Hand-over after the visit to the pool-fittings maker

They make pool hoses, skimmers and wall fittings on their own lines, and they want a suction pool cleaner to sell with their hose. It is for owners of small family pools who now brush and vacuum by hand. It hangs on the filter pump through about 10 m of hose, moves by itself over floor and walls, and sends the dirt to the pool's filter. No electricity in the water.

What they need:
- 30,000 a year.
- Pump: 4 to 7 m³/h, at 0.15 to 0.3 bar below the surrounding water. It must keep moving over that whole range.
- Hose: their 32 mm cuff, pushed on by hand, with 25 mm of engagement. The hose must not wind itself up. Hose and flow regulator are theirs.
- Owners haul the cleaner in by the hose: 80 N along its outlet, with the cleaner still sucked to the floor.
- Whatever enters the inlet, up to 10 mm across, must go through to the hose.
- It must not stay stuck in corners, against walls or on steps.
- Water to 3 m deep. Chlorine, sand and full sun, all season.
- Once flooded it sinks by itself and lands the right way up.
- It is stored whole on a shelf: at most 800 mm long, 450 mm wide and 650 mm high, without hose.
- At most 1.5 kg dry, without hose.
- Their dealers sell spares. The owner must be able to change what wears on the floor or in the water's way, and clear a jam, with household tools and no adhesive.

Their shop is that of any plastics fittings firm: a toolroom, extrusion, blow and injection moulding, welding, machining and assembly, with outside suppliers for castings, sheet metal, wire goods, fasteners, rubber, springs and bearings.

The designer's answer:

**What the pump gives**

The only supply is moving water. At the weak end, 4 m³/h at 0.15 bar carries 0.00111 × 15,000 = 17 W. That would turn a turbine and geared wheels, but the blades would have to let 10 mm debris through, and the gears would run in sand. I use the water's momentum instead: stop a moving column, and the jolt shifts the cleaner.

A single tube with a shutter would stop the whole hose column and starve the pump at every beat. I take two tubes side by side and a wedge, the hammer, that shuts them in turn, so one is always open.

Each tube is 30 mm PVC pipe with a 26 mm bore (531 mm²), 366 mm long, and holds 0.19 kg of water. At 4 m³/h the water runs at 2.1 m/s, so each closure gives 0.19 × 2.1 = 0.4 N s. At 7 m³/h it gives 0.7 N s.

**How steeply the tubes lean**

The jolt acts along the tubes, toward the hose. At 60° only half of it drives the cleaner forward, and the float on top would reach 632 mm, close to the 650 mm limit. At 30° more of it drives, but with the float turned forward the length is 786 mm of 800 mm. At 45° forward push and lift are equal, and both limits keep room.

**The hammer and its seats**

The hammer hangs by its narrow end between the tube mouths and swings 12° in a V-shaped chamber. At 0.15 bar a shut port of about 770 mm² holds it with 11.6 N, some 0.4 N m about the pivot. Nothing but water opens it again. The way past its open face is therefore about 13 × 40 = 520 mm², just under a tube's bore, so fast water there pulls at it. But at 4 m³/h the pull is at most 0.5 × 1000 × 2.1² = 2.2 kPa on a face of 68 × 39 mm: 6 N, or 0.2 N m, half the holding moment. The full 0.15 bar can't last, though: both tubes meet in the head, so once the stopped column rests, the shut port feels only the pressure lost along the open tube, a few kPa. The column's rebound also helps to open it. Whether the two suffice has to be worked out, then tested; if it falls short, the ports must be made smaller.

The seats wear, and if they were moulded in the valve body, worn ones would mean a new foot, body, tubes and head in one. So both are legs of one seat liner, a hairpin of 1 mm stainless 316 strip with a port in each leg. It is bent a little wider than the V and springs against both walls. Its bend lies between the cheeks that carry the hammer's pin, and the hammer's nose, 0.6 mm below the bend, keeps it from dropping out.

Sand is the enemy here. Below its nose the hammer touches only the liner's two legs, which stand 1 mm proud round the ports, and has 0.7 mm free at each flank. Its pin runs in a 5 mm slot, so it can shift until it lies flat. The hammer is acetal for low wear; the pin is 4 mm stainless 316.

**Gripping the floor without sticking to it**

A soft TPU disc, 3 mm thick and about 396 mm across, spreads the suction. A rigid skirt would lose its seal at every curve between floor and wall.

Water enters under the disc through 36 grooves in its lip and through the 36 vents inside the lip, together about 1,030 mm². If half of 7 m³/h comes this way, it takes about 1 kPa, which on 0.113 m² holds the disc with some 110 N. At 4 m³/h it is about 37 N. If all the water came this way, the force at 7 m³/h would be four times as large, about 450 N, and the jolt could hardly move it. So the foot has two side windows, 40 × 12 mm, that take the other half. A winged cover, 196 mm from tip to tip, leads loose dirt into them.

Below the foot, a soft pad stands on six treads. The channels between them are 20 mm wide at the roof and 12.7 mm high, three times a tube's bore in all. The pad also closes the groove in which the disc turns, so disc and pad come off together.

**The hose end**

An oval head joins both tubes to one neck. A hollow acetal spigot turns there in a polyethylene bush with 0.25 mm of play a side, so the hose can unwind. Its four barbs measure 33 mm for the 32 mm cuff, over 25 mm of length. A narrow gap is the only seal; a little pool water leaking inward does no harm.

A bayonet cap holds the spigot. A screwed ring would need a thread that sand can jam; the bayonet needs a 50° turn. At 80 N its two ledges bear on lugs with 13 × 1.8 mm of contact each, or 1.7 MPa. The tubes carry 80 / 352 = 0.23 MPa.

At the foot, 57 N of the pull acts upward, and it reaches the disc through the pad's soft lips. They bear 0.22 MPa on average, and about twice that at the rear, because the pull also tips the foot. Whether they peel off is a matter for test.

**Getting off walls and steps**

A free wheel, about 315 mm across, turns on the neck and meets the wall ahead of the disc. A float sits in its rim and a weight hangs opposite. The float displaces about 120 cm³ and weighs about 40 g, so it lifts 0.8 N at 157 mm. With the slope that makes 0.09 N m, and the weight adds 0.02 N m. I estimate the hub's friction at 0.01 N m, so the float finds the top. It also rolls on its own axle along a wall.

A step could still catch between wheel and disc. A polyethylene strap bows across that space and passes nearly 10 mm clear of the disc's fins.

**Moulds, pipe and a little steel**

At 30,000 a year the shaped plastic pieces are injection moulded. That asks for draft and for parting planes that suit each shape: the wheel parts in its own plane, and the head is two like halves from one mould. ASA makes the cemented body, because it stands sunlight and takes solvent cement. Most pieces that snap or flex are polypropylene or polyethylene. The tubes are extruded and sawn, the pin is cold-headed, the seat liner is punched and bent from strip, and the ballast is sawn from stainless bar. Wire, strip and bar need nothing special from suppliers. There are no cables, and the only hose is the customer's.

**Putting it together, and clearing a jam**

Seat liner, hammer and pin go into the valve body, which is cemented to the foot. The disc goes on from below and the pad snaps on under it; the cover drops on and takes two studs. Tubes, strap and head follow, then lug plate, bush, spigot and the finished wheel. The bayonet cap goes on last and keeps both wheel and spigot in place.

For service the pad pulls off and frees the disc. The hammer's pin is drawn by its head with pliers, and the hammer comes out through the mouth. The seat liner follows it: it is 57 mm across its legs, and the valve's mouth is 63 mm. Neither job touches a cemented joint.

**Against the brief**

- Volume, 30,000 a year: the processes chosen suit it; cycle and assembly times are still to be worked out.
- Size: met. 701 × 396 × 576 mm with the float up, and 730 mm long at the wheel's worst turn; the limits are 800 × 450 × 650 mm.
- Mass: met, at an estimated 1.3 kg of the 1.5 kg allowed.
- Hose cuff, 32 mm with 25 mm of engagement: met in size; whether a hand can push it over the 33 mm barbs is to be tested. Hose not winding up: the spigot is free to turn, but its drag under suction is to be tested.
- Debris of 10 mm: met from the pad's channels and the side windows on; the way is 12 mm clear. The grooves in the disc's lip are only 1.6 mm high, so larger dirt must be ridden over or taken in by the wings.
- Pull of 80 N: stresses are low; the cuff's grip on the barbs and the pad's lips are to be tested.
- Moving at 4 to 7 m³/h, on floor and walls: not shown while the hammer's return is open, and to be tested. Port, swing and window sizes may need tuning on first samples.
- Corners, walls and steps: to be tested. The wheel's rim is soft, giving an estimated 2.5 to 5 mm per newton along the tubes; if it yields too far to turn the cleaner, rim and spokes must be deeper.
- Depth of 3 m: stresses are low; the float's cemented seams are to be tested for leaks. At 0.03 MPa its 2 mm wall sees 0.03 × 31 / 2 = 0.5 MPa, and its flat ends, some 30 mm across, at most 0.75 × 0.03 × (15 / 2)² = 1.3 MPa.
- Sinking upright: to be tested. I estimate only 106 g of weight in water, so it sinks slowly.
- Sun, chlorine and sand: stabilised grades throughout, but acetal is the least sure in chlorine; to be tested.
- Spares without adhesive: met for disc, pad, hammer and the hammer's seats. How the seat liner stands the hammer's blows, and sand behind it, is to be tested.
- No electricity: met.

design.py (build123d, millimetres) builds the pieces and their assembly, and ends with product, the parts list, where each made piece names the folder of its shop programs. Its other words: bodies: what moves as one, the first standing still; joins: how the copies of a body hold; joints: a tree, each at 0 in the pose drawn; holds_by: the pair that keeps a setting, or hand, or load; stops: copies that meet at the end of a range; order: each copy with the way it comes from, and how far; show: about six seconds of the product at work; yearly: how many are made in a year; spec: the ratings, loads, sizes and flows of such a product; turn: leaves its place by turning. Part 1 of 2:

FILE: design.py
"""Twin-tube suction pool cleaner. The pump's suction throws a hammer from seat to seat; each jolt moves the cleaner a step toward its hose."""

import functools
import math

from build123d import *


# ---- The stem: its z runs up between the tubes, its x points down toward the strap
SLOPE = 45
STEM_Z = 44  # height at which the stem crosses the foot's axis
DRAFT = 1
CORE_DRAFT = 0.6
CEMENT = 0.1  # room for solvent cement
LEAD_IN = 0.5
PLAY = 0.25  # a side, in the plain bearings
PIN_PLAY, PIN_BARB, PIN_SLIT, PIN_NOSE = 0.1, 0.5, 1.2, 1.8  # of the snap pins

# ---- Disc
DISC_T = 3
DISC_BORE_R = 52.5
DISC_HUB_R, DISC_HUB_Z, DISC_STEP = 69, 15.5, 1.5  # the raised ring round the foot
DISC_LIP_R = 182  # from here outward it lies on the floor
LOBES, LOBE_R, BAY_R = 9, 196, 184
EDGE_LEAN = 35
FINS, FIN_STEP, FIN_T = 7, 3.8, 2.8
FIN_START_R, FIN_CREST, FIN_TIP = 133, (165, 12.2), (206, 8.5)
VENTS, VENT_D, VENT_FIRST_R, VENT_PITCH = 5, 4.5, 118, 16
GROOVE_W, GROOVE_H, GROOVE_STEPS = 8, 1.6, (-2.5, -0.5, 0.5, 2.5)  # under the lip, between the fins: water sweeps in along the floor
RIDGES, RIDGE_T, RIDGE_START_R = 36, 2, 115  # under the finned ring: they keep it off the floor, and its grooves and vents open
DISC_TURN = 7

# ---- Foot and its pad
FLANGE_R, FLANGE_Z, FLANGE_T = 58, 22, 3
NECK_R, NECK_Z, NECK_T = 51.75, 7, 3.3  # the disc's journal
PAD_LIP, PAD_LIP_Z, PAD_LIP_H = 1.6, 10, 3.4  # hooks over a square shoulder
PAD_R, PAD_MOUTH_R, PAD_T, PAD_TOP = 60, 33, 2.5, 15.2
CHANNELS, CHANNEL_W, TREAD_DRAFT, SOLE_T = 6, 20, 5, 3  # 1,550 mm2 in all, three times a tube's bore
THROAT_FRONT, THROAT_HALF = -45, 23.5
WINDOW_X, WINDOW_L, WINDOW_H = -2, 40, 12  # takes what the wings sweep off the disc, and limits the disc's grip; half of the water passes the floor

# ---- Valve body and hammer
WALL = 3
JOINT, BODY_TOP = 20, 124  # along the stem
LAP, LAP_T = 5, 1.5  # spigot of the body in the foot
PIVOT, CHAMBER_R, SEAT_R, SEAT_ANGLE = 85, 6, 5, 21  # the walls of the V, and the seats raised on them, touch circles round the pivot
CHAMBER_HALF, CHAMBER_CORNER = 20, 2.5
SEAT_HALF, SEAT_STRAIGHT, SEAT_L = 11.2, 49, 63.5  # a land of 2.5 and more all round the port
SEAT_PORT, LINER_HALF = (10, 59), 16.8  # the port's ends along a leg of the seat liner; the liner's bend is wider, and lies between the cheeks
PORT_TOP, PORT_MIDDLE, PORT_HALF, PORT_RIM = 78, 56, 8.5, 2.2  # the port's upper end, its widest place, and the wall at its rim
DUCT_ROWS = ((32, 17.5, 8.5, 11.3), (66, 20, 12, 15.5), (99, 20, 14, 18))  # along the stem, centre, inner and outer radius
DUCT_BLEND = 2.5
RIBS, RIB_FIRST, RIB_PITCH, RIB_T = 3, 99, 8, 2.6
RIB_DIP, RIB_DIP_R = 4, 30
SHELVES = ((53, 84), (44.5, 75), (36, 56))  # height and reach
SHELF_T, SHELF_HALF = 2.8, 12
SWING, HAMMER_L, HAMMER_POINT, HAMMER_T = 12, 68, 6, 2.6  # the way past the hammer is narrower than a tube, and 12 high at the port
SAND_GAP = 0.7  # beside each flank of the hammer
NOSE_R, NOSE_HALF, CHEEK_DROP, CHEEK_PLAY = 4.4, 17, 4, 0.4  # the hammer's nose, between the two thick cheeks that carry its pin
PIN_D, PIN_L, PIN_HEAD_D, PIN_HEAD_T = 4, 44, 6.5, 2
KNURL_D, KNURL_L, KNURL_BITE = 4.4, 4.5, 0.08
SEAT_GAP, PIN_SLOT = 0.05, 5  # the hammer shifts along its slot until it lies flat on the seat

# ---- Tubes
TUBE_D, TUBE_PITCH, SOCKET_R = 30, 40, 18
TUBE_WALL, SOCKET_DEPTH = 2, 25

# ---- Wing cover
COVER_T = 2.2
# nose: height, front, half width, depth of the rounding, fullness
NOSE_ROWS = ((20, -66, 30, 26, 2.5), (35, -62, 29, 25, 2.5), (50, -54, 28, 24, 2.6), (62, -44, 27.3, 22, 2.7),
             (72, -32, 26.7, 19, 2.8), (81, -20, 26.2, 16, 3), (90, -8, 25.7, 14, 3.2))
# wing: distance from the middle, toe, open lip, height, fullness
WING_ROWS = ((18, -59, 24, 61, 2.6), (30, -51, 14, 50, 2.6), (42, -45, 4, 43, 2.6), (58, -40, -6, 39, 2.5), (78, -35, -13, 37, 2.3), (100, -31, -18, 35, 2))
WING_TIP, TIP_LEAN, WING_BLEND = 98, 6, 5
CHEEK_EDGE = ((-24, 85), (15, 65), (35, 30))
SLOT_X, SLOT_L, SLOT_W = -34, 12, 6
STUD_X, STUD_Z, STUD_SEAT, STUD_D, STUD_HEAD_D = -13, 55.5, 27, 6, 8.5

# ---- Head: sizes along the stem count from the wheel's plane
WHEEL_AT = 552
BALL_Z, BALL_LONG, BALL_R, BALL_BLEND = -43, 52, 42, 1.5
HEAD_END, SHOULDER, NECK_TOP = -112, -10, 14
JOURNAL_R, OUTLET_R = 23, 21  # the neck under the wheel, and above it
LIP_T, LIP_H = 1.05, 2  # the step along the seam
COLLAR_Z, COLLAR_H, COLLAR_T = -108, 21, 2.2
WAIST = 0.6  # the collar's seat
COLLAR_BARB, COLLAR_BARB_W = 0.8, 6  # on both flanks of each socket, away from the seam: the collar's rings go oval to pass them
COLLAR_SHELVES = ((331, 355), (337, 362), (343, 369))  # height and reach
KEY_W, KEY_H = 4, 1.5
PLATE_R, PLATE_T, LUG_REACH, LUG_W = 37, 6, 55, 12
CAP_T, CAP_FLANGE_R = 2.4, 29
BAYONET_W, BAYONET_H, LEDGE_H, BAYONET_TURN = 14, 3.6, 4, 50  # two lugs on the neck, over two ledges in the retainer
DETENT, DETENT_AT, GUIDES_AT = 0.4, 67, (12, 155)  # ribs in the retainer's skirt
CAP_RINGS, CAP_TOP = (26, 30), 34
BUSH_T, BUSH_L, SPIGOT_FLANGE_T = 1.5, 14, 2.5
HOSE_D, HOSE_GRIP, SPIGOT_WALL = 32, 25, 2.2  # for the 32 mm cuff of a sectional pool hose
HOSE_BARBS, HOSE_BARB = 4, 0.5  # they stretch the cuff to 33
STOP_R, STOP_T, STOP_PROUD = 17.4, 3, 1.5  # the cuff stops on this collar, clear of the retainer

# ---- Deflector wheel, float and weight
RIM_R, RIM_OVAL = 155, (4.5, 7)  # width and height of the section
BOW_R, BOW_SPAN, BOW_OVAL = 79, 49, (4.3, 5.8)
SPOKES, TIE_OVAL = 3, (4, 5)
# spoke: radius, width, depth below and above the wheel's plane; it deepens toward the hub
SPOKE_ROWS = ((25, 4.4, 3, 3.4), (30, 4.4, 3, 3.5), (39, 4.4, 3, 7), (79, 4.2, 3.3, 3.7), (RIM_R, 4, 2.5, 2.5))
ROOT_R, ROOT_W = 67, 26  # the gussets at the hub
SPRUE_AT, SPRUE_Z = 39, 7.2
TIE_R, TIE_END = 101, (107, 39)
HUB_R, HUB_H, WEB_T, GUSSET_R = 40, 7.4, 2.6, 11
FLOAT_AT, FLOAT_R, FLOAT_HALF, FLOAT_SHOULDER, FLOAT_T, BAND_T = 157, 31, 23.5, 15, 2, 2
FLOAT_TAPER, FLOAT_LAP, FLOAT_LAP_T = 0.8, 5, 1.5  # the cemented laps
AXLE_D, AXLE_HEAD_D, AXLE_LEG = 4, 5.4, 5.5
EYE_D, EYE_L = 9, 7
WEIGHT_AT, WEIGHT_ARM, WEIGHT_LEAN = 130, 49, 38
CATCH_L, CATCH_PROUD = 5, 0.8  # the catch on the spoke
FORK_R, FORK_GAP, FORK_T, FORK_L = 6.5, 4.4, 2.5, 12
BARREL_R, BARREL_HALF, BARREL_T = 10.5, 10, 2.2
BALLAST_D, BALLAST_L = 16, 12
PLUG_BARB, PLUG_BARB_W, PLUG_CATCH = 0.6, 5, 1.5  # two barbs keep the cap in the barrel
WHEEL_TURN = 5

# ---- Bumper strap
STRAP_W, STRAP_T, STRAP_X = 22, 3, 45
STRAP_BENDS = (((STRAP_X, 97), 30), ((223, 143), 56), ((174, 257), 330), ((STRAP_X, 402), 80))
TONGUE_W, BARB, BARB_L, PRONG_GAP, PRONG_L = 14, 1.4, 5, 3.2, 14

# ---- Sizes that follow
STEM = Location((0, 0, STEM_Z), (0, 90 - SLOPE, 0))
HEAD = STEM * Pos(0, 0, WHEEL_AT)
COLLAR = HEAD * Pos(0, 0, COLLAR_Z)
WHEEL = HEAD * Rot(0, 0, WHEEL_TURN)
FLOAT = WHEEL * Pos(-FLOAT_AT, 0, 0) * Rot(90, 0, 0)
WEIGHT = WHEEL * Pos(WEIGHT_AT, 0, 0) * Rot(0, -WEIGHT_LEAN, 0)
BARREL = WEIGHT * Pos(0, 0, -WEIGHT_ARM) * Rot(-90, 0, 0)
TUBE_XS = (-TUBE_PITCH / 2, TUBE_PITCH / 2)
TUBE_START = BODY_TOP - SOCKET_DEPTH
TUBE_L = WHEEL_AT + HEAD_END + SOCKET_DEPTH - TUBE_START
BORE_R = TUBE_D / 2 - TUBE_WALL
BODY_HALF = CHAMBER_HALF + WALL
HAMMER_HALF = CHAMBER_HALF - SAND_GAP
PIN = STEM * Pos(0, BODY_HALF, PIVOT) * Rot(-90, 0, 0)
FLANGE_UNDER = FLANGE_Z - FLANGE_T
OUTLET_BORE_R = OUTLET_R - WALL
COLLAR_BORE_R = SOCKET_R - WAIST + 0.15
SPIGOT_Z = NECK_TOP + BUSH_T
CAP_Z = HUB_H / 2 + 0.5
CAP_BORE_R = JOURNAL_R + PLAY
CAP_EYE_R = STOP_R + PLAY
LEDGE_TOP = CAP_Z + LEDGE_H
CAP_ROOF = SPIGOT_Z + SPIGOT_FLANGE_T + 0.5
SPIGOT_TOP = CAP_TOP + STOP_PROUD + HOSE_GRIP
CHANNEL_H = PAD_TOP - PAD_T
CATCH_H = CATCH_L * math.tan(math.radians(WEIGHT_LEAN))  # its diagonal lies in the wheel's parting
EYE_Y = FLOAT_HALF + 0.5
FLOAT_BORE_R = AXLE_D / 2 + PIN_BARB
FLOAT_TUBE_R = FLOAT_BORE_R + FLOAT_T + 1
BARREL_RIM = BARREL_HALF - BARREL_T
BARREL_BORE_R = BALLAST_D / 2 + 0.28
ON_FLOOR = (Align.CENTER, Align.CENTER, Align.MIN)


def tan(degrees):
    return math.tan(math.radians(degrees))


def polar(radius, degrees):
    return Vector(radius, 0).rotate(Axis.Z, degrees)


def on_stem(x, z):
    """A point of the stem, as (x, z) in the side view."""
    point = (STEM * Pos(x, 0, z)).position
    return point.X, point.Z


def along_stem(height, x=STRAP_X):
    """How far up the stem the line at x reaches that height above the floor."""
    return (height - on_stem(x, 0)[1]) / math.sin(math.radians(SLOPE))


def outline(*points):
    """A face through the points, in the order given."""
    face = Face(Wire.make_polygon(points))
    return face if face.normal_at().Z > 0 else -face


def bar(x0, x1, y0, y1):
    return outline((x0, y0), (x1, y0), (x1, y1), (x0, y1))


def turned(*points):
    """A solid of revolution about z through (radius, z) points."""
    with BuildPart() as part:
        with BuildSketch(Plane.XZ):
            add(outline(*points))
        revolve(axis=Axis.Z)
    return part.part


def slab(face, half, draft=DRAFT):
    """A side view, drawn out to both sides of the parting plane y = 0."""
    with BuildPart() as part:
        with BuildSketch(Plane.XZ):
            add(face)
        extrude(amount=half, both=True, taper=draft)
    return part.part


def wedge(half, z0, z1, draft, reach=150):
    """All that lies within half of y = 0 at z1; it widens by the draft toward z0."""
    low = half + (z1 - z0) * tan(draft)
    with BuildPart() as part:
        with BuildSketch(Plane.YZ):
            add(outline((-low, z0), (low, z0), (half, z1), (-half, z1)))
        extrude(amount=reach, both=True)
    return part.part


def snap_pin(hole_d, grip, leg, head_d, head_t):
    """A headed pin with two barbed legs; pinched together, they let it out again."""
    shank, tip = hole_d / 2 - PIN_PLAY, -grip - PIN_NOSE
    with BuildPart() as pin:
        add(turned((0, -grip), (shank, -grip), (shank, 0), (head_d / 2, 0), (head_d / 2, head_t), (0, head_t)))
        with Locations((PIN_BARB, 0), (-PIN_BARB, 0)):
            add(turned((0, tip), (shank - PIN_BARB - 0.1, tip), (shank, -grip - 0.5), (shank, -grip), (0, -grip)))
        with Locations((0, 0, tip)):
            Box(PIN_SLIT, head_d, PIN_NOSE + leg, align=ON_FLOOR, mode=Mode.SUBTRACT)
    return pin.part


# ---------------------------------------------------------------- disc and foot
DISC_UNDERSIDE = ((DISC_HUB_R - DISC_STEP - 1.5, DISC_HUB_Z), (DISC_HUB_R - 1, DISC_HUB_Z - DISC_STEP), (DISC_LIP_R, 0))


def disc_edge(z):
    """The wavy edge at height z: it leans outward, so that it rides over steps in the floor."""
    grow, pitch = z * tan(EDGE_LEAN), 360 / LOBES
    points = [polar((LOBE_R + BAY_R) / 2 + (LOBE_R - BAY_R) / 2 * math.cos(k * math.pi / 2) + grow, k * pitch / 4) + (0, 0, z) for k in range(4 * LOBES)]
    return Wire([Edge.make_spline(points, periodic=True, parameters=list(range(4 * LOBES + 1)))])


def disc_bowl(top=FLANGE_Z):
    return Solid.make_loft([disc_edge(-1), disc_edge(top)], ruled=True)


def disc_grooves():
    """The grooves under the lip"""
    with BuildPart() as groove:
        with BuildSketch(Plane.YZ.offset(FIN_CREST[0] - 5)):
            add(outline((-GROOVE_W / 2 - 0.5, -1), (GROOVE_W / 2 + 0.5, -1), (GROOVE_W / 2 - 0.3, GROOVE_H), (0.3 - GROOVE_W / 2, GROOVE_H)))
        extrude(amount=FIN_TIP[0] - FIN_CREST[0] + 5)
    return [groove.part.rotate(Axis.Z, (lobe + 0.5) * 360 / LOBES + k * FIN_STEP) for lobe in range(LOBES) for k in GROOVE_STEPS]


def disc_ridges():
    """They stand on the floor from the fins' roots to the lip; the inner end is a ramp"""
    (hub_r, hub_z), (lip_r, _) = DISC_UNDERSIDE[1:]
    under = lambda r: hub_z * (lip_r - r) / (lip_r - hub_r)
    with BuildPart() as ridge:
        add(slab(outline((FIN_START_R, 0), (lip_r + 1, 0), (lip_r + 1, 1), (RIDGE_START_R, under(RIDGE_START_R) + 1), (RIDGE_START_R, under(RIDGE_START_R) + 0.2)), RIDGE_T, 0))
        add(wedge(RIDGE_T / 2, 0, under(RIDGE_START_R) + 1, -DRAFT, 2 * lip_r), mode=Mode.INTERSECT)
    return [ridge.part.rotate(Axis.Z, (k + 0.5) * 360 / RIDGES) for k in range(RIDGES)]


@functools.cache
def disc_blank():
    """The disc before its edge is shaped."""
    far, hub_top = FIN_TIP[0] + 8, DISC_HUB_Z + DISC_T
    skin = lambda r: DISC_T + (DISC_HUB_Z - DISC_STEP) * (DISC_LIP_R - r) / (DISC_LIP_R - DISC_HUB_R)
    with BuildPart() as fin:
        with BuildSketch(Plane.XZ):
            with BuildLine():
                crest = ThreePointArc((FIN_START_R, skin(FIN_START_R) - 0.3), FIN_CREST, FIN_TIP)
                Polyline(crest @ 1, (FIN_TIP[0], 1.5), (DISC_LIP_R, 1.5), (FIN_START_R, skin(FIN_START_R) - 1.5), crest @ 0)
            make_face()
        extrude(amount=FIN_T, both=True)
        add(wedge(FIN_T / 2 - 0.4, 0, FIN_CREST[1] + 1, 2, far), mode=Mode.INTERSECT)
    with BuildPart() as disc:
        add(turned((DISC_BORE_R, DISC_HUB_Z), *DISC_UNDERSIDE, (far, 0), (far, DISC_T), (DISC_LIP_R, DISC_T), (DISC_HUB_R + 1.5, skin(DISC_HUB_R + 1.5)),
                   (DISC_HUB_R - 0.5, hub_top), (DISC_BORE_R + 0.2, hub_top)))
        add([fin.part.rotate(Axis.Z, (lobe + 0.5) * 360 / LOBES + (k - (FINS - 1) / 2) * FIN_STEP) for lobe in range(LOBES) for k in range(FINS)])
        with Locations(*[polar(VENT_FIRST_R + k * VENT_PITCH, lobe * 360 / LOBES) - (0, 0, 1) for lobe in range(LOBES) for k in range(VENTS)]):
            Cone(VENT_D / 2 - 0.1, VENT_D / 2 + 0.2, DISC_HUB_Z, align=ON_FLOOR, mode=Mode.SUBTRACT)
    return disc.part


def make_disc():
    with BuildPart() as disc:
        add(disc_blank())
        add(disc_bowl(), mode=Mode.INTERSECT)
        add(disc_grooves(), mode=Mode.SUBTRACT)
        add(disc_ridges())
    return disc.part


def channels(grow=0, top=CHANNEL_H):
    """The arched ways under the pad, wider by grow on each side"""
    half = lambda z: CHANNEL_W / 2 + grow + (CHANNEL_H - z) * tan(TREAD_DRAFT)
    with BuildPart() as way:
        with BuildSketch(Plane.YZ.offset(PAD_MOUTH_R - 8)) as arch:
            add(outline((-half(-1), -1), (half(-1), -1), (half(top), top), (-half(top), top)))
            if not grow:
                fillet(arch.vertices().group_by(Axis.Y)[-1], 1.5)
        extrude(amount=PAD_R - PAD_MOUTH_R + 10)
    return [way.part.rotate(Axis.Z, k * 360 / CHANNELS) for k in range(CHANNELS)]


def tread_pockets():
    """The treads are hollow; each takes a leg of the foot, and hooks over its shoulder"""
    with BuildPart() as pockets:
        add(turned((PAD_MOUTH_R + PAD_T + 1.1, SOLE_T), (NECK_R - 0.5, SOLE_T), (NECK_R, NECK_Z), (NECK_R, PAD_LIP_Z), (NECK_R - PAD_LIP, PAD_LIP_Z), (NECK_R - PAD_LIP, PAD_LIP_Z + 1),
                   (NECK_R, PAD_LIP_Z + PAD_LIP_H), (NECK_R + 0.7, PAD_TOP), (PAD_MOUTH_R + PAD_T, PAD_TOP)))
        add(channels(PAD_T, PAD_TOP + 1), mode=Mode.SUBTRACT)
    return pockets.part


def make_foot_pad():
    """The sole, and the lower flank of the disc's groove. What is up to 12 across reaches the mouth between the treads"""
    wall_r = NECK_R + NECK_T
    with BuildPart() as pad:
        add(turned((PAD_MOUTH_R + 1.3, 0), (wall_r - 2.4, 0), (wall_r - 1.1, 1.5), (wall_r, CHANNEL_H - 0.2), (PAD_R - 0.1, CHANNEL_H - 0.2), (PAD_R, PAD_TOP), (PAD_MOUTH_R, PAD_TOP)))
        add(channels(), mode=Mode.SUBTRACT)
        add(tread_pockets(), mode=Mode.SUBTRACT)
    return pad.part


def seat_x(z, radius=CHAMBER_R):
    """Half the width of the valve's V at z."""
    return radius / math.cos(math.radians(SEAT_ANGLE)) + (PIVOT - z) * tan(SEAT_ANGLE)


def lap_section(grow):
    """The valve chamber's mouth at the joint, grown all round."""
    with BuildSketch() as sketch:
        RectangleRounded(2 * (seat_x(JOINT) + grow), 2 * (CHAMBER_HALF + grow), CHAMBER_CORNER + grow)
    return sketch.sketch


def throat(inset, bottom):
    """The foot's throat, less inset all round; it ends at the joint."""
    half_x, over = seat_x(JOINT) + 3.5 - inset, 0.5 * bool(inset)
    front, knee, rear = on_stem(-half_x, JOINT + over), on_stem(-half_x - 0.2, JOINT - LAP - 3), on_stem(half_x + inset, JOINT)
    rear = (rear[0] - inset, rear[1] + inset + over * math.sqrt(2))
    with BuildPart() as part:
        add(slab(outline((THROAT_FRONT + inset - (FLANGE_Z - bottom) / 2, bottom), (rear[0] + (rear[1] - bottom) * tan(DRAFT), bottom), rear, front, knee), 2 * THROAT_HALF, 0))
        add(wedge(THROAT_HALF - inset, bottom - 1, front[1] + 1, CORE_DRAFT), mode=Mode.INTERSECT)
        joint = Plane(STEM * Pos(0, 0, JOINT - 1))
        corners = [e for e in part.edges() if abs(e.center().Y) > 5 and e.center().Z > bottom + 1 and joint.to_local_coords(e.center()).Z < 0]
        fillet(corners, CHAMBER_CORNER + 1.5 - inset)
    return part.part


def foot_socket():
    with BuildPart() as part:
        with BuildSketch(Plane(STEM * Pos(0, 0, JOINT - LAP - 0.3))):
            add(lap_section(LAP_T))
        extrude(amount=LAP + 2, taper=-DRAFT)
    return part.part


def foot_ports(side, depth=8):
    """The side window and the hole for the cover's stud."""
    with BuildPart() as part:
        with BuildSketch(Plane.XZ.offset(-side * (THROAT_HALF - WALL - 1))):
            with Locations((WINDOW_X, FLANGE_Z + 1.5 + WINDOW_H / 2)):
                SlotOverall(WINDOW_L, WINDOW_H)
        extrude(amount=-side * depth, taper=-0.6)
        with BuildSketch(Plane.XZ.offset(-side * (THROAT_HALF - WALL - 1))):
            with Locations((STUD_X, STUD_Z)):
                Circle(STUD_D / 2)
        extrude(amount=-side * depth)
    return part.part


def foot_neck(bore=NECK_R - NECK_T):
    """The disc's journal, and below it the groove for the pad's lip"""
    return turned((bore, FLANGE_UNDER), (bore + 0.2 * bool(bore), NECK_Z), (NECK_R - 1, NECK_Z), (NECK_R - 0.05, NECK_Z + 1.6), (NECK_R, PAD_LIP_Z - 0.2),
                  (NECK_R - PAD_LIP, PAD_LIP_Z - 0.05), (NECK_R - PAD_LIP, PAD_LIP_Z + 1.1), (NECK_R - 0.1, PAD_LIP_Z + PAD_LIP_H), (NECK_R, FLANGE_UNDER))


def make_foot():
    """The inlet adapter: flange, journal for the disc, six legs for the pad, and the throat that leads to the valve."""
    with BuildPart() as foot:
        add(turned((0, FLANGE_UNDER), (FLANGE_R, FLANGE_UNDER), (FLANGE_R - 0.1, FLANGE_Z), (0, FLANGE_Z)))
        fillet(foot.edges().filter_by(GeomType.CIRCLE).group_by(Axis.Z)[-1], 1.5)
        add(foot_neck())
        add(channels(PAD_T + PLAY, PAD_TOP), mode=Mode.SUBTRACT)
        add(throat(0, FLANGE_Z - 1))
        fillet(foot.faces().filter_by(Plane.XY).sort_by(Axis.Z)[-1].inner_wires()[0].edges(), 1.2)
        add([throat(WALL, FLANGE_UNDER - 1), foot_socket(), foot_ports(1), foot_ports(-1)], mode=Mode.SUBTRACT)
    return foot.part


# ---------------------------------------------------------------- valve
def vee(radius, bottom):
    """Side view of the valve chamber: a V, rounded about the pivot."""
    touch = polar(radius, SEAT_ANGLE) + (0, PIVOT)
    with BuildSketch() as sketch:
        with BuildLine():
            Polyline((-touch.X, touch.Y), (-seat_x(bottom, radius), bottom), (seat_x(bottom, radius), bottom), touch)
            ThreePointArc(touch, (0, PIVOT + radius), (-touch.X, touch.Y))
        make_face()
    return sketch.sketch


def flank_edges(part, bottom):
    return [e for e in part.edges() if abs(e.center().Y) > CHAMBER_HALF - 5 and e.center().Z > bottom + 1]


def seat(side):
    """A leg of the seat liner: a land raised round the port. The hammer touches nothing else, and sand has room beside it"""
    down, into_wall = polar(1, SEAT_ANGLE - 90), polar(1, SEAT_ANGLE)
    face = Plane((side * SEAT_R * into_wall.X, 0, PIVOT + SEAT_R * into_wall.Y), x_dir=(side * down.X, 0, down.Y), z_dir=(side * into_wall.X, 0, into_wall.Y))
    with BuildPart() as land:
        with BuildSketch(face):
            add(bar(0, SEAT_STRAIGHT, -SEAT_HALF, SEAT_HALF))
            with Locations((SEAT_STRAIGHT, 0)):
                Ellipse(SEAT_L - SEAT_STRAIGHT, SEAT_HALF - 0.05)
            with Locations((sum(SEAT_PORT) / 2, 0)):
                SlotOverall(SEAT_PORT[1] - SEAT_PORT[0], 2 * PORT_HALF, mode=Mode.SUBTRACT)
        extrude(amount=CHAMBER_R - SEAT_R)
    return land.part


def make_seat_liner():
    """A hairpin of strip that springs against both walls of the V. The hammer's nose keeps it in; after the hammer it comes out through the mouth"""
    end = polar(2 * CHAMBER_R, SEAT_ANGLE)
    with BuildSketch() as bend:
        with Locations((0, PIVOT)):
            Circle(CHAMBER_R)
            Circle(SEAT_R, mode=Mode.SUBTRACT)
            add(outline((0, 0), (end.X, end.Y), (end.X, -2 * CHAMBER_R), (-end.X, -2 * CHAMBER_R), (-end.X, end.Y)), mode=Mode.SUBTRACT)
    with BuildPart() as liner:
        add(slab(bend.sketch, LINER_HALF, 0))
        add([seat(1), seat(-1)])
    return liner.part


def cheeks(half, z):
    """All that lies above z and further out than half."""
    with BuildPart() as part:
        with BuildSketch(Plane.YZ):
            for side in (1, -1):
                add(outline((side * half, z), (side * BODY_HALF, z), (side * BODY_HALF, z + 3 * CHAMBER_R), (side * (half - 3 * CHAMBER_R * tan(CORE_DRAFT)), z + 3 * CHAMBER_R)))
        extrude(amount=2 * CHAMBER_R, both=True)
    return part.part


def port_tops(half):
    """The upper half of both ports"""
    with BuildPart() as part:
        with BuildSketch(Plane.XY.offset(PORT_TOP)):
            Rectangle(2 * seat_x(PORT_MIDDLE), 2 * half)
        extrude(amount=PORT_MIDDLE - 4 - PORT_TOP, taper=-3)
    return part.part


@functools.cache
def chamber():
    """The room in which the hammer swings"""
    with BuildPart() as room:
        add(slab(vee(CHAMBER_R, JOINT), 2 * CHAMBER_HALF, 0))
        add(wedge(CHAMBER_HALF - (BODY_TOP - JOINT) * tan(CORE_DRAFT), JOINT, BODY_TOP, CORE_DRAFT), mode=Mode.INTERSECT)
        fillet(flank_edges(room, JOINT), CHAMBER_CORNER)
        add(cheeks(NOSE_HALF + CHEEK_PLAY, PIVOT - CHEEK_DROP), mode=Mode.SUBTRACT)
        with BuildSketch(Plane.XY.offset(JOINT)):
            add(lap_section(0))
        extrude(amount=-LAP - 1, taper=-CORE_DRAFT)
        add(port_tops(PORT_HALF - (PORT_TOP - PORT_MIDDLE) * tan(3)))
    return room.part


def seat_wall():
    """The wall that carries the seats, less the lower half of their ports; over the pivot it narrows to the web between the tubes"""
    half = [(seat_x(z, CHAMBER_R + PORT_RIM), z) for z in (JOINT, PORT_TOP)] + [(CHAMBER_R - 1, TUBE_START - 1)]
    with BuildPart() as ports:
        add(wedge(PORT_HALF + 0.1, JOINT - 1, PORT_MIDDLE + 6, -CORE_DRAFT))
        add(port_tops(BODY_HALF), mode=Mode.SUBTRACT)
    with BuildPart() as wall:
        add(slab(outline(*half, *[(-x, z) for x, z in half[::-1]]), BODY_HALF, 0))
        add(ports.part, mode=Mode.SUBTRACT)
    return wall.part


def duct(x, outer=False):
    """From a tube's socket down to its seat: it narrows from the outer side."""
    with BuildPart() as part:
        for z, centre, *radii in DUCT_ROWS:
            with BuildSketch(Plane.XY.offset(z)):
                with Locations((math.copysign(centre, x), 0)):
                    Circle(radii[outer])
        loft()
        if not outer:
            add(seat_wall(), mode=Mode.SUBTRACT)
    return part.part


def socket_room(x):
    mouth = TUBE_D / 2 + CEMENT / 2 + SOCKET_DEPTH * tan(0.5)
    return Pos(x, 0) * turned((0, TUBE_START), (TUBE_D / 2 + CEMENT / 2, TUBE_START), (mouth, BODY_TOP - LEAD_IN), (mouth + LEAD_IN, BODY_TOP), (0, BODY_TOP))


def strap_slot(z0, z1):
    """The way of a strap's tongue, wider toward z1."""
    with BuildPart() as part:
        with BuildSketch(Plane.XY.offset(z0)):
            with Locations((STRAP_X, 0)):
                Rectangle(STRAP_T + 0.2, TONGUE_W + 0.3)
        extrude(amount=z1 - z0, taper=-0.5)
    return part.part


BODY_SLOT = (along_stem(SHELVES[1][0]) - 6, along_stem(SHELVES[0][0]) + 6)
LOW_CATCH = along_stem(SHELVES[1][0] - SHELF_T / 2, STRAP_X - STRAP_T / 2) - 0.5
HIGH_CATCH = along_stem(COLLAR_SHELVES[-1][0] + SHELF_T / 2, STRAP_X + STRAP_T / 2) + 0.5


def strap_ledge(catch, end):
    """Square faces on a slanted shelf, one each side of the slot, behind which the strap's barbs catch"""
    near, far, face = STRAP_X + end * STRAP_T / 2, STRAP_X - end * STRAP_T / 2, catch - end * 0.2
    return slab(outline((near, face), (far, face), (far, face - end * (STRAP_T + 1)), (near, face - end)), TONGUE_W / 2 + BARB + 1, CORE_DRAFT)


def pin_holes(beyond=1):
    """Through the far cheek, and blind in the near one"""
    bore, grip = PIN_D / 2 + 0.03, (KNURL_D - KNURL_BITE) / 2
    hole = turned((0, -PIN_L - 0.5), (bore, -PIN_L - 0.5), (bore, -BODY_HALF), (grip, -BODY_HALF), (grip, -LEAD_IN), (grip + LEAD_IN, 0), (grip + LEAD_IN, beyond), (0, beyond))
    return STEM.inverse() * PIN * hole


def make_body():
    with BuildPart() as body:
        add(slab(vee(CHAMBER_R + WALL + 0.2, JOINT - 10), BODY_HALF))
        fillet(flank_edges(body, JOINT - 9), CHAMBER_CORNER + WALL - 0.3)
        add(duct(TUBE_XS[0], outer=True))
        fillet(body.edges(Select.NEW), DUCT_BLEND)
        split(bisect_by=Plane.YZ, keep=Keep.BOTTOM)
        mirror(about=Plane.YZ)
        with Locations(*[(x, 0) for x in TUBE_XS]):
            add(turned((0, TUBE_START), (SOCKET_R, TUBE_START), (SOCKET_R, BODY_TOP - 1), (SOCKET_R - 1, BODY_TOP), (0, BODY_TOP)))
        # web and ribs between the sockets
        with Locations((0, 0, PIVOT)):
            Box(TUBE_PITCH / 2, WALL, BODY_TOP - PIVOT - 1, align=ON_FLOOR)
        add([body_rib(RIB_FIRST + k * RIB_PITCH) for k in range(RIBS)])
        # shelves for the strap
        add([STEM.inverse() * shelf(height, reach) for height, reach in SHELVES])
        add(strap_ledge(LOW_CATCH, -1))
        split(bisect_by=Plane.XY.offset(JOINT))
        with BuildSketch(Plane.XY.offset(JOINT)):
            add(lap_section(LAP_T))
        extrude(amount=-LAP, taper=DRAFT)
        add(chamber(), mode=Mode.SUBTRACT)
        for x in TUBE_XS:
            add([duct(x), socket_room(x)], mode=Mode.SUBTRACT)
        add([strap_slot(*BODY_SLOT), pin_holes()], mode=Mode.SUBTRACT)
    return body.part


def body_rib(z):
    """Its edges dip between the two sockets."""
    with BuildPart() as rib:
        add(slab(bar(*TUBE_XS, z - RIB_T / 2, z + RIB_T / 2), SOCKET_R - 0.4))
        with Locations(*[(0, side * (SOCKET_R - RIB_DIP + RIB_DIP_R), z) for side in (1, -1)]):
            Cylinder(RIB_DIP_R, 2 * RIB_T, mode=Mode.SUBTRACT)
    return rib.part


def shelf(height, reach):
    root = on_stem(TUBE_PITCH / 2, along_stem(height, TUBE_PITCH / 2))[0]
    with BuildPart() as part:
        add(slab(bar(root, reach, height - SHELF_T / 2, height + SHELF_T / 2), SHELF_HALF))
        fillet([e for e in part.edges() if abs(e.center().Y) > SHELF_HALF - 0.1 and e.center().X > reach - 1], 3)
    return part.part


def hammer_side(inset):
    """Side view of the hammer about its pivot; each long face shuts one seat"""
    lean = SEAT_ANGLE - SWING / 2
    face = lambda run: Vector(SEAT_R - SEAT_GAP - inset, -run).rotate(Axis.Z, lean)
    top, corner = face(1.5), face(HAMMER_L - 0.9 * inset)
    with BuildSketch() as sketch:
        add(outline(top, corner, (0, face(HAMMER_L).Y - HAMMER_POINT + 1.05 * inset), (-corner.X, corner.Y), (-top.X, top.Y)))
        fillet(sketch.vertices().filter_by(lambda v: v.Y < -HAMMER_L / 2), 1 if inset else 1.5)
        if not inset:
            nose = polar(NOSE_R, 5)
            with BuildLine():
                Polyline((-nose.X, nose.Y), (-top.X, top.Y), top, nose)
                ThreePointArc(nose, (0, NOSE_R), (-nose.X, nose.Y))
            make_face()
    return sketch.sketch


def hammer_flanks():
    """All that lies between the flanks: they follow the chamber's draft"""
    return wedge(HAMMER_HALF - (BODY_TOP - JOINT) * tan(CORE_DRAFT), -PIVOT - 20, BODY_TOP - PIVOT, CORE_DRAFT)


def hammer_relief():
    """Room for the body's cheeks"""
    return cheeks(NOSE_HALF, -CHEEK_DROP - 2)


def make_hammer():
    """A wedge, cored from both sides down to a web. The water that rushes past its open face draws it off the shut port"""
    with BuildPart() as hammer:
        add(slab(hammer_side(0), HAMMER_HALF + 1, 0))
        add(hammer_flanks(), mode=Mode.INTERSECT)
        chamfer([e for e in hammer.edges() if abs(e.center().Y) > NOSE_HALF], 1.3)
        for side in (1, -1):
            with BuildSketch(Plane.XZ.offset(side * (HAMMER_HALF + 0.5))):
                add(hammer_side(HAMMER_T))
                Circle(PIN_D / 2 + HAMMER_T, mode=Mode.SUBTRACT)
            extrude(amount=-side * (HAMMER_HALF + 0.5 - HAMMER_T / 2), taper=DRAFT, mode=Mode.SUBTRACT)
        add(hammer_relief(), mode=Mode.SUBTRACT)
        with BuildSketch(Plane.XZ):
            SlotOverall(PIN_SLOT, PIN_D + 2 * PIN_PLAY)
        extrude(amount=HAMMER_HALF, both=True, taper=-CORE_DRAFT, mode=Mode.SUBTRACT)
    return hammer.part


PIN_PROFILE = ((0, -PIN_L), (PIN_D / 2 - LEAD_IN, -PIN_L), (PIN_D / 2, LEAD_IN - PIN_L), (PIN_D / 2, -KNURL_L - LEAD_IN), (KNURL_D / 2, -KNURL_L), (KNURL_D / 2, -0.2), (KNURL_D / 2 + 0.2, 0),
               (PIN_HEAD_D / 2 - 0.4, 0), (PIN_HEAD_D / 2, 0.4), (PIN_HEAD_D / 2, PIN_HEAD_T - LEAD_IN), (PIN_HEAD_D / 2 - LEAD_IN, PIN_HEAD_T), (0, PIN_HEAD_T))


def make_hammer_pin():
    """Knurled under its head, and pressed into the far flank. Drawn by the head, it lets the hammer out through the mouth, for a new one or to clear a jam"""
    with BuildPart() as pin:
        add(turned(*PIN_PROFILE))
    return pin.part


def make_tube():
    with BuildPart() as tube:
        with BuildSketch():
            Circle(TUBE_D / 2)
            Circle(BORE_R, mode=Mode.SUBTRACT)
        extrude(amount=TUBE_L)
    return tube.part


# ---------------------------------------------------------------- wing cover
def quarter(fullness, steps=6):
    """Points of a quarter of a full ellipse, from (1, 0) to (0, 1)."""
    turns = [k * math.pi / 2 / steps for k in range(steps + 1)]
    return [(math.cos(t) / (size := (abs(math.cos(t)) ** fullness + math.sin(t) ** fullness) ** (1 / fullness)), math.sin(t) / size) for t in turns]


def run_of(rows, k, i):
    """How fast column i changes along the rows, at row k."""
    a, b = rows[max(k - 1, 0)], rows[min(k + 1, len(rows) - 1)]
    return (b[i] - a[i]) / (b[0] - a[0])


@functools.cache
def nose(inset):
    sections = []
    for k, (z, front, half, depth, fullness) in enumerate(NOSE_ROWS):
        back = inset * math.hypot(1, run_of(NOSE_ROWS, k, 1))
        front, half, depth, rear = front + back, half - inset, depth - back * 0.7, CHEEK_EDGE[-1][0] + 14 + inset - z / 10
        side = [Vector(front + depth * (1 - b), half * a, z) for a, b in quarter(fullness)]
        points = side + [Vector(p.X, -p.Y, z) for p in side[-2::-1]]
        bow = Edge.make_spline(points, [(-1, 0, 0), (1, 0, 0)], parameters=list(range(len(points))))
        sections.append(Wire([bow, *Wire.make_polygon([points[-1], (rear, -half, z), (rear, half, z), points[0]], close=False).edges()]))
    return Solid.make_loft(sections)


@functools.cache
def wing(inset):
    """A scoop that is open below and toward the way of travel."""
    sections, low = [], FLANGE_Z - 3
    for k, (y, toe, lip, top, fullness) in enumerate(WING_ROWS):
        toe += inset * math.hypot(1, run_of(WING_ROWS, k, 1))
        top -= inset * math.hypot(1, run_of(WING_ROWS, k, 3))
        points = [Vector(lip - (lip - toe) * a, y, low + (top - low) * b) for a, b in quarter(fullness)]
        bow = Edge.make_spline(points, [(0.1, 0, 1), (1, 0, 0)], parameters=list(range(len(points))))
        rear = [(lip + 4 * inset, y, top)] * bool(inset) + [(lip + 4 * inset + (top - low) * tan(TIP_LEAN / 2), y, low)]
        sections.append(Wire([bow, *Wire.make_polygon([points[-1], *rear, points[0]], close=False).edges()]))
    with BuildPart() as scoop:
        add(Solid.make_loft(sections))
        if inset:  # the room ends just past the open lip
            with BuildSketch(Plane.XY.offset(low - 1)):
                edge = [(lip + 1 + 1.3 * (top - low) * tan(4), y) for y, _, lip, top, _ in WING_ROWS]
                add(outline((edge[0][0] + 10, 6), *edge[1:-1], (edge[-1][0] - 2, WING_TIP + 12), (-WING_TIP, WING_TIP + 12), (-WING_TIP, 6)))
            extrude(amount=STUD_Z - 10, taper=4, mode=Mode.INTERSECT)
    return scoop.part


def cheek_cut():
    """All that lies behind the curved edge of the cheeks."""
    with BuildSketch() as side:
        with BuildLine():
            edge = ThreePointArc(*CHEEK_EDGE)
            Polyline(edge @ 1, (CHEEK_EDGE[-1][0] + 3, 0), (WING_TIP, 0), (WING_TIP, WING_TIP), (CHEEK_EDGE[0][0] - 8, WING_TIP), edge @ 0)
        make_face()
    return slab(side.sketch, WING_TIP, 0)


def wing_tips(grow=0):
    """All that lies between the two leaning tips."""
    return wedge(WING_TIP + grow - 100 * tan(TIP_LEAN), FLANGE_Z - 10, FLANGE_Z + 100, TIP_LEAN)


@functools.cache
def cover_skin():
    with BuildPart() as skin:
        add(nose(0))
        add(cheek_cut(), mode=Mode.SUBTRACT)
        add(wing(0))
        fillet([e for e in skin.edges(Select.NEW) if e.center().Z > FLANGE_Z and e.center().X < 0], WING_BLEND)
        add(wing_tips(), mode=Mode.INTERSECT)
        split(bisect_by=Plane.XZ, keep=Keep.BOTTOM)
        mirror(about=Plane.XZ)
    return skin.part


@functools.cache
def cover_room():
    with BuildPart() as room:
        add([nose(COVER_T), wing(COVER_T), wing(COVER_T).mirror(Plane.XZ)])
    return room.part


def nose_slot():
    with BuildPart() as part:
        with BuildSketch(Plane.XY.offset(STUD_Z)):
            with Locations((SLOT_X, 0)):
                SlotOverall(SLOT_L, SLOT_W - 1, rotation=90)
        extrude(amount=30, taper=-2)
    return part.part


def stud_seat(side, depth=8):
    """The hole for a stud, with a flat seat for its head."""
    hole, seat = STUD_D / 2 + PIN_BARB, STUD_HEAD_D / 2 + 0.3
    return Pos(STUD_X, 0, STUD_Z) * Rot(-90 * side, 0, 0) * turned((0, STUD_SEAT - 4), (hole, STUD_SEAT - 4), (hole, STUD_SEAT), (seat, STUD_SEAT), (seat, STUD_SEAT + depth), (0, STUD_SEAT + depth))


def make_wing_cover():
    with BuildPart() as cover:
        add(cover_skin())
        add(cover_room(), mode=Mode.SUBTRACT)
        split(bisect_by=Plane.XY.offset(FLANGE_Z))
        add([nose_slot(), stud_seat(1), stud_seat(-1)], mode=Mode.SUBTRACT)
    return cover.part


def make_cover_stud():
    """Pushed through the cheek; its barbs catch inside the throat."""
    grip = STUD_SEAT - (THROAT_HALF - WALL)
    with BuildPart() as stud:
        add(snap_pin(STUD_D, grip, grip - 1, STUD_HEAD_D, COVER_T))
        fillet(stud.edges().group_by(Axis.Z)[-1], 1.5)
        with Locations((0, 0, -1)):  # a shoulder that centres the cheek
            Cylinder(STUD_D / 2 + PIN_BARB - PLAY, 1, align=ON_FLOOR)
    return stud.part


# ---------------------------------------------------------------- head and swivel
def ball(inset):
    with BuildPart() as part:
        with BuildSketch(Plane.XZ):
            with Locations((0, BALL_Z)):
                Ellipse(BALL_LONG - inset, BALL_R - inset)
            split(bisect_by=Plane.XZ.offset(-BALL_Z))
        revolve(axis=Axis((0, 0, BALL_Z), (1, 0, 0)))
        add(slab(bar(-2 * BALL_LONG, 2 * BALL_LONG, 2 * BALL_Z - 20, SHOULDER - inset), BALL_LONG, CORE_DRAFT), mode=Mode.INTERSECT)
    return part.part


@functools.cache
def head_skin():
    waist, collar_top = SOCKET_R - WAIST, COLLAR_Z + COLLAR_H
    low, high, half = LEDGE_TOP + 0.15, LEDGE_TOP + 0.15 + BAYONET_H, BAYONET_W / 2
    with BuildPart() as lugs:
        add(slab(outline((LEAD_IN - half, low), (half - LEAD_IN, low), (half, low + LEAD_IN), (half, high), (-half, high), (-half, low + LEAD_IN)), JOURNAL_R + 1, CORE_DRAFT))
        add(turned((0, CAP_Z), (JOURNAL_R, CAP_Z), (JOURNAL_R, high - LEAD_IN), (JOURNAL_R - LEAD_IN, high), (0, high)), mode=Mode.INTERSECT)
    with BuildPart() as barbs:
        add(turned((0, HEAD_END + LEAD_IN), (waist - 0.1, HEAD_END + LEAD_IN), (waist + COLLAR_BARB, COLLAR_Z - 1.2), (waist + COLLAR_BARB, COLLAR_Z - 0.2), (0, COLLAR_Z - 0.2)))
        Box(COLLAR_BARB_W, TUBE_PITCH, -2 * HEAD_END, mode=Mode.INTERSECT)
    with BuildPart() as skin:
        add(ball(0))
        with Locations(*[(x, 0) for x in TUBE_XS]):
            add(turned((0, HEAD_END), (waist - LEAD_IN, HEAD_END), (waist, HEAD_END + LEAD_IN), (waist, collar_top + 0.2), (SOCKET_R, collar_top + 0.2), (SOCKET_R, BALL_Z - 10), (0, BALL_Z - 10)))
        fillet(skin.edges(Select.NEW).filter_by(GeomType.BSPLINE), BALL_BLEND)
        with Locations(*[(x, 0) for x in TUBE_XS]):
            add(barbs.part)
        add(turned((0, SHOULDER - 5), (JOURNAL_R, SHOULDER - 5), (JOURNAL_R, CAP_Z - 0.3), (JOURNAL_R - 0.3, CAP_Z), (OUTLET_R, CAP_Z),
                   (OUTLET_R, NECK_TOP - 1), (OUTLET_R - LEAD_IN, NECK_TOP), (0, NECK_TOP)))
        add(lugs.part)
        add(slab(bar(-KEY_W / 2, KEY_W / 2, SHOULDER - 2, SHOULDER + PLATE_T - 1), JOURNAL_R + KEY_H, 0))
    return skin.part


@functools.cache
def head_room():
    socket, stop = TUBE_D / 2 + CEMENT, HEAD_END + SOCKET_DEPTH
    with BuildPart() as room:
        add(ball(WALL))
        with Locations(*[(x, 0) for x in TUBE_XS]):
            add(turned((0, HEAD_END - WALL), (socket + LEAD_IN, HEAD_END - WALL), (socket + LEAD_IN, HEAD_END), (socket, HEAD_END + LEAD_IN),
                       (socket, stop), (socket - 1, stop), (socket - 1, stop + 1), (socket, stop + 2), (socket, BALL_Z - 10), (0, BALL_Z - 10)))
        add(turned((0, SHOULDER - 8), (JOURNAL_R - WALL, SHOULDER - 8), (JOURNAL_R - WALL, CAP_Z - WALL - 1), (OUTLET_BORE_R, CAP_Z - WALL + 1),
                   (OUTLET_BORE_R, NECK_TOP - LEAD_IN), (OUTLET_BORE_R + LEAD_IN, NECK_TOP), (OUTLET_BORE_R + LEAD_IN, NECK_TOP + WALL), (0, NECK_TOP + WALL)))
    return room.part


def head_bore(grow):
    """Side view of the room in the head, grown all round."""
    socket, journal, outlet = TUBE_D / 2 + CEMENT + grow, JOURNAL_R - WALL + grow, OUTLET_BORE_R + grow
    with BuildSketch() as sketch:
        with Locations((0, BALL_Z)):
            Ellipse(BALL_LONG - WALL + grow, BALL_R - WALL + grow)
        add(bar(-BALL_LONG, BALL_LONG, SHOULDER - WALL + grow, NECK_TOP), mode=Mode.SUBTRACT)
        add([bar(x - socket, x + socket, HEAD_END, BALL_Z - 10) for x in TUBE_XS])
        neck = [(journal, BALL_Z), (journal, CAP_Z - WALL - 1 + grow / 2), (outlet, CAP_Z - WALL + 1 + grow / 2), (outlet, NECK_TOP)]
        add(outline(*neck, *[(-x, z) for x, z in neck[::-1]]))
    return sketch.sketch


def head_lip(side):
    """Along the whole seam, round ball, sockets and neck: the lip at +x, and at -x the rebate that takes the other half's"""
    room = CEMENT * (side < 0)
    with BuildPart() as lip:
        with BuildSketch(Plane.XZ):
            add(head_bore(LIP_T + room))
            add(head_bore(-2 if room else CEMENT), mode=Mode.SUBTRACT)
            add(bar(side * (LEAD_IN - room), side * 2 * BALL_LONG, HEAD_END + 2 - room, NECK_TOP - 1.5 + room), mode=Mode.INTERSECT)
        extrude(amount=LIP_H + room, dir=(0, -side, 0))
    return lip.part


def make_head_shell():
    """One of two like halves: it lies at y > 0, and the other is turned about the stem."""
    with BuildPart() as shell:
        add(head_skin())
        add(head_room(), mode=Mode.SUBTRACT)
        split(bisect_by=Plane.XZ, keep=Keep.BOTTOM)
        add(head_lip(1))
        add(head_lip(-1), mode=Mode.SUBTRACT)
    return shell.part


def make_collar():
    """Two rings that snap over the barbs of the head's sockets, with three slotted shelves for the strap."""
    with BuildPart() as collar:
        add([COLLAR.inverse() * shelf(height, reach) for height, reach in COLLAR_SHELVES])
        add(strap_ledge(HIGH_CATCH - WHEEL_AT - COLLAR_Z, 1))
        split(bisect_by=Plane.XY)
        with Locations(*[(x, 0) for x in TUBE_XS]):
            Cylinder(COLLAR_BORE_R + COLLAR_T, COLLAR_H, align=ON_FLOOR)
        Box(TUBE_PITCH / 2, 2 * COLLAR_T, COLLAR_H, align=ON_FLOOR)
        add(collar_bores(), mode=Mode.SUBTRACT)
    return collar.part


def collar_bores():
    bore = COLLAR_BORE_R
    ring = turned((0, 0), (bore, 0), (bore + COLLAR_H * tan(0.5), COLLAR_H - 1), (bore + 0.7, COLLAR_H), (0, COLLAR_H))
    return [*(Pos(x, 0) * ring for x in TUBE_XS), strap_slot(0, 2 * COLLAR_H)]


def make_lug_plate():
    """The wheel's thrust plate, keyed on the neck; its lug points up."""
    with BuildSketch() as shape:
        Circle(PLATE_R)
        touch = polar(PLATE_R, 134)
        add(outline((-LUG_REACH, -LUG_W / 2), (touch.X, -touch.Y), touch, (-LUG_REACH, LUG_W / 2)))
        fillet(shape.vertices().group_by(Axis.X)[0], 8)
    with BuildPart() as plate:
        extrude(shape.sketch, amount=PLATE_T, taper=2)
        with BuildSketch(Plane.XY.offset(PLATE_T)):
            offset(shape.sketch, amount=-WEB_T)
            Circle(JOURNAL_R + KEY_H + WEB_T, mode=Mode.SUBTRACT)
        extrude(amount=WEB_T - PLATE_T, taper=2, mode=Mode.SUBTRACT)
        fillet(plate.edges().filter_by_position(Axis.Z, WEB_T - 0.01, WEB_T + 0.01), 0.8)
        with BuildSketch():
            Circle(JOURNAL_R + CEMENT)
            Rectangle(KEY_W + 2 * CEMENT, 2 * (JOURNAL_R + KEY_H + CEMENT))
        extrude(amount=PLATE_T, taper=-CORE_DRAFT, mode=Mode.SUBTRACT)
    return plate.part


def make_swivel_bush():
    """The spigot's journal and thrust washer"""
    seat, bore = OUTLET_BORE_R - 0.08, OUTLET_BORE_R - BUSH_T
    with BuildPart() as bush:
        add(turned((bore - 0.14, -BUSH_L), (seat - 0.5, -BUSH_L), (seat - 0.13, 1 - BUSH_L), (seat, 0), (OUTLET_R - 0.8, 0), (OUTLET_R - 0.8, BUSH_T), (bore + 0.4, BUSH_T), (bore, BUSH_T - 0.4)))
    return bush.part


def make_hose_spigot():
    """Journal, flange, a collar that runs in the retainer's eye and stops the cuff, and a barbed tail."""
    journal, hose, top = OUTLET_BORE_R - BUSH_T - PLAY, HOSE_D / 2, SPIGOT_TOP - SPIGOT_Z
    stop, pitch = top - HOSE_GRIP, (HOSE_GRIP - 3) / HOSE_BARBS
    barbs = [(hose + proud, stop + 2 + k * pitch + rise) for k in range(HOSE_BARBS) for proud, rise in ((0, 0), (HOSE_BARB, 0), (HOSE_BARB, 1))]
    with BuildPart() as spigot:
        add(turned((journal - SPIGOT_WALL, -BUSH_L - BUSH_T), (journal - 0.7, -BUSH_L - BUSH_T), (journal - 0.14, -BUSH_L), (journal, 0), (OUTLET_R - 1, 0), (OUTLET_R - 1, SPIGOT_FLANGE_T - 0.1),
                   (journal, SPIGOT_FLANGE_T + 0.1), (journal, stop - STOP_T - 1), (STOP_R, stop - STOP_T), (STOP_R, stop), (hose, stop), *barbs,
                   (hose - 0.2, top - 1.2), (hose - 0.9, top), (hose - SPIGOT_WALL - 0.6, top)))
    return spigot.part


def retainer_notches():
    """Above each ledge the skirt is open: the lug lies there, and sand washes out"""
    half, top = BAYONET_W / 2 + 0.3, CAP_ROOF + CAP_T + 0.5
    wide = half + (top - LEDGE_TOP) * tan(3)
    with BuildPart() as notches:
        add(slab(outline((-half, LEDGE_TOP), (half, LEDGE_TOP), (wide, top), (-wide, top)), CAP_FLANGE_R, 0))
        add(turned((0, LEDGE_TOP), (OUTLET_R + 0.2, LEDGE_TOP), (OUTLET_R + 0.2 - wide + half, top), (0, top)), mode=Mode.SUBTRACT)
    return notches.part

def make_retainer():
    """A bayonet cap that keeps both the spigot and the wheel on. It turns until the neck's lugs meet their stops, and clicks behind them."""
    out, lid, nose, half = CAP_BORE_R + CAP_T, CAP_ROOF + CAP_T, OUTLET_R - 0.5, BAYONET_W / 2 + 0.2
    rings = [(nose - 0.1 - 0.7 * k - step, z) for k, z in enumerate(CAP_RINGS) for step in (0, 0.6)]
    with BuildPart() as inside:
        # the ledge, with the lug's stop at its end
        add(slab(outline((-half - CAP_T, CAP_Z), (half, CAP_Z), (half + 0.25, lid), (-half - CAP_T - 0.25, lid)), out, 0))
        split(bisect_by=Plane.XZ, keep=Keep.BOTTOM)
        # ribs that centre the cap on the neck, and the detent
        with BuildSketch(Plane.XY.offset(lid)):
            with Locations(*[Location(polar(JOURNAL_R, at), at) for at in GUIDES_AT]):
                Rectangle(6, 2)
            with Locations(polar(JOURNAL_R - DETENT + 1.5, DETENT_AT)):
                Circle(1.6)
        extrude(amount=CAP_Z - lid, taper=0.5)
        add(turned((OUTLET_R + 0.6, CAP_Z), (out - 1, CAP_Z), (out - 1, CAP_ROOF + 1), (OUTLET_R + 0.1, CAP_ROOF + 1), (OUTLET_R + 0.25, CAP_Z + LEAD_IN)), mode=Mode.INTERSECT)
    with BuildPart() as cap:
        add(turned((CAP_BORE_R + LEAD_IN, CAP_Z), (CAP_FLANGE_R, CAP_Z), (CAP_FLANGE_R - 0.15, CAP_Z + CAP_T), (out + 0.1, CAP_Z + CAP_T), (out - 0.3, lid - 1), (out - 1.3, lid),
                   (nose, lid), *rings, (rings[-1][0] - 0.1, CAP_TOP), (CAP_EYE_R, CAP_TOP), (CAP_EYE_R + 0.2, CAP_ROOF + LEAD_IN), (CAP_EYE_R + 0.6, CAP_ROOF),
                   (CAP_BORE_R - 0.1, CAP_ROOF), (CAP_BORE_R + 0.05, CAP_Z + 1)))
        add([inside.part.rotate(Axis.Z, turn) for turn in (0, 180)])
        add(retainer_notches(), mode=Mode.SUBTRACT)
    return cap.part


# ---------------------------------------------------------------- wheel, float and weight
def rod(path, oval):
    """A rod of oval section along a line or an arc in the wheel's plane."""
    across = (path % 0).cross(Vector(0, 0, 1))
    with BuildPart() as part:
        with BuildSketch(Plane(path @ 0, x_dir=across, z_dir=path % 0)):
            Ellipse(oval[0] / 2, oval[1] / 2)
        if path.geom_type == GeomType.LINE:
            extrude(amount=path.length)
        else:
            revolve(axis=Axis(path.arc_center, (path @ 0 - path.arc_center).cross(path % 0)), revolution_arc=math.degrees(path.length / path.radius))
    return part.part


def spoke():
    """Along +x; widest in the wheel's plane, where the mould parts."""
    with BuildPart() as part:
        for radius, width, below, above in SPOKE_ROWS:
            with BuildSketch(Plane.YZ.offset(radius)):
                with BuildLine():
                    for depth, way in ((above, 1), (below, -1)):
                        add(Edge.make_bezier((way * width / 2, 0), (way * width / 2, way * depth * 4 / 3), (-way * width / 2, way * depth * 4 / 3), (-way * width / 2, 0)))
                make_face()
        loft(ruled=True)
    return part.part


def make_wheel():
    """The spoke at +x carries the weight; opposite it the rim is open for the float."""
    gap = math.degrees(math.asin((EYE_Y + 3) / RIM_R))
    arc = Edge.make_three_point_arc
    turns = [k * 360 / SPOKES for k in range(SPOKES)]
    with BuildPart() as wheel:
        add(rod(arc(polar(RIM_R, gap - 180), polar(RIM_R, 0), polar(RIM_R, 180 - gap)), RIM_OVAL))
        for turn in turns:
            add(rod(arc(polar(RIM_R, turn - BOW_SPAN), polar(BOW_R, turn), polar(RIM_R, turn + BOW_SPAN)), BOW_OVAL))
            add(spoke().rotate(Axis.Z, turn))
        add(rod(arc((-TIE_END[0], -TIE_END[1]), (-TIE_R, 0), (-TIE_END[0], TIE_END[1])), TIE_OVAL))
        # gussets at the rim, under the float and at the hub
        with BuildSketch():
            with PolarLocations(RIM_R - 1, SPOKES):
                Circle(GUSSET_R)
            Circle(RIM_R, mode=Mode.INTERSECT)
            for side in (1, -1):
                with BuildLine():
                    ThreePointArc((-TIE_END[0] - 17, side * (TIE_END[1] - 4.5)), (-TIE_END[0] - 8, side * (TIE_END[1] - 11)), (-TIE_END[0] + 2.7, side * (TIE_END[1] - 11)))
                    Polyline((-TIE_END[0] + 2.7, side * (TIE_END[1] - 11)), (-TIE_END[0], side * TIE_END[1]), (-TIE_END[0] - 17, side * (TIE_END[1] - 4.5)))
                make_face()
            with PolarLocations(0, SPOKES):
                add(outline((HUB_R - 4, -ROOT_W / 2), (ROOT_R, -1), (ROOT_R, 1), (HUB_R - 4, ROOT_W / 2)))
        extrude(amount=WEB_T / 2, both=True)
        half = [(JOURNAL_R + PLAY, 0), (JOURNAL_R + PLAY + 0.1, HUB_H / 2), (JOURNAL_R + WALL + 0.3, HUB_H / 2), (JOURNAL_R + WALL + 0.5, WEB_T / 2 + 0.1),
                (HUB_R - WALL, WEB_T / 2 + 0.1), (HUB_R - WALL + 0.2, HUB_H / 2 - 0.6), (HUB_R - 0.2, HUB_H / 2 - 0.6), (HUB_R, 0)]
        add(turned(*half, *[(r, -z) for r, z in half[-2:0:-1]]))
        add(turned((HUB_R - WALL + 0.2, 2), (HUB_R - 0.2, 2), (HUB_R - 0.3, EYE_D / 2), (HUB_R - WALL + 0.3, EYE_D / 2)))
        # a flat for the sprue
        with Locations((SPRUE_AT, 0)):
            Cone(2.1, 1.8, SPRUE_Z, align=ON_FLOOR)
        with Locations(Pos(WEIGHT_AT, 0) * Rot(0, -WEIGHT_LEAN, 0)):
            Box(CATCH_L, FORK_GAP + 2 * CATCH_PROUD, CATCH_H)
        # the axle's eyes, each on a root that takes in the end of the rim
        with Locations(*[(-FLOAT_AT, side * (EYE_Y + EYE_L / 2)) for side in (1, -1)]):
            Cylinder(EYE_D / 2, EYE_L, rotation=(90, 0, 0))
            with Locations((EYE_D / 2 - 1, 0)):
                Cylinder(EYE_D / 2 - 0.7, EYE_L, rotation=(90, 0, 0))
            Cylinder(AXLE_D / 2, EYE_L, rotation=(90, 0, 0), mode=Mode.SUBTRACT)
    return wheel.part


def make_float_half():
    """A cup with a tube for the axle; rim and tube are both cemented on laps of the bulkhead."""
    low, hole = BAND_T / 2, FLOAT_BORE_R
    with BuildPart() as cup:
        for inset, mode in ((0, Mode.ADD), (FLOAT_T, Mode.SUBTRACT)):
            with BuildSketch(Plane.XZ) as side:
                tube = FLOAT_TUBE_R * bool(inset)
                add(outline((tube, low), (FLOAT_R - inset, low), (FLOAT_R - inset - FLOAT_TAPER, FLOAT_HALF - inset), (tube + 0.3 * bool(inset), FLOAT_HALF - inset)))
                fillet(side.vertices().group_by(Axis.Y)[-1].sort_by(Axis.X)[-1], FLOAT_SHOULDER - inset)
            revolve(axis=Axis.Z, mode=mode)
        add(turned((0, low), (hole + 1.2, low), (hole + 0.9, FLOAT_HALF - 4), (hole, FLOAT_HALF - 3), (hole, FLOAT_HALF), (0, FLOAT_HALF)), mode=Mode.SUBTRACT)
    return cup.part
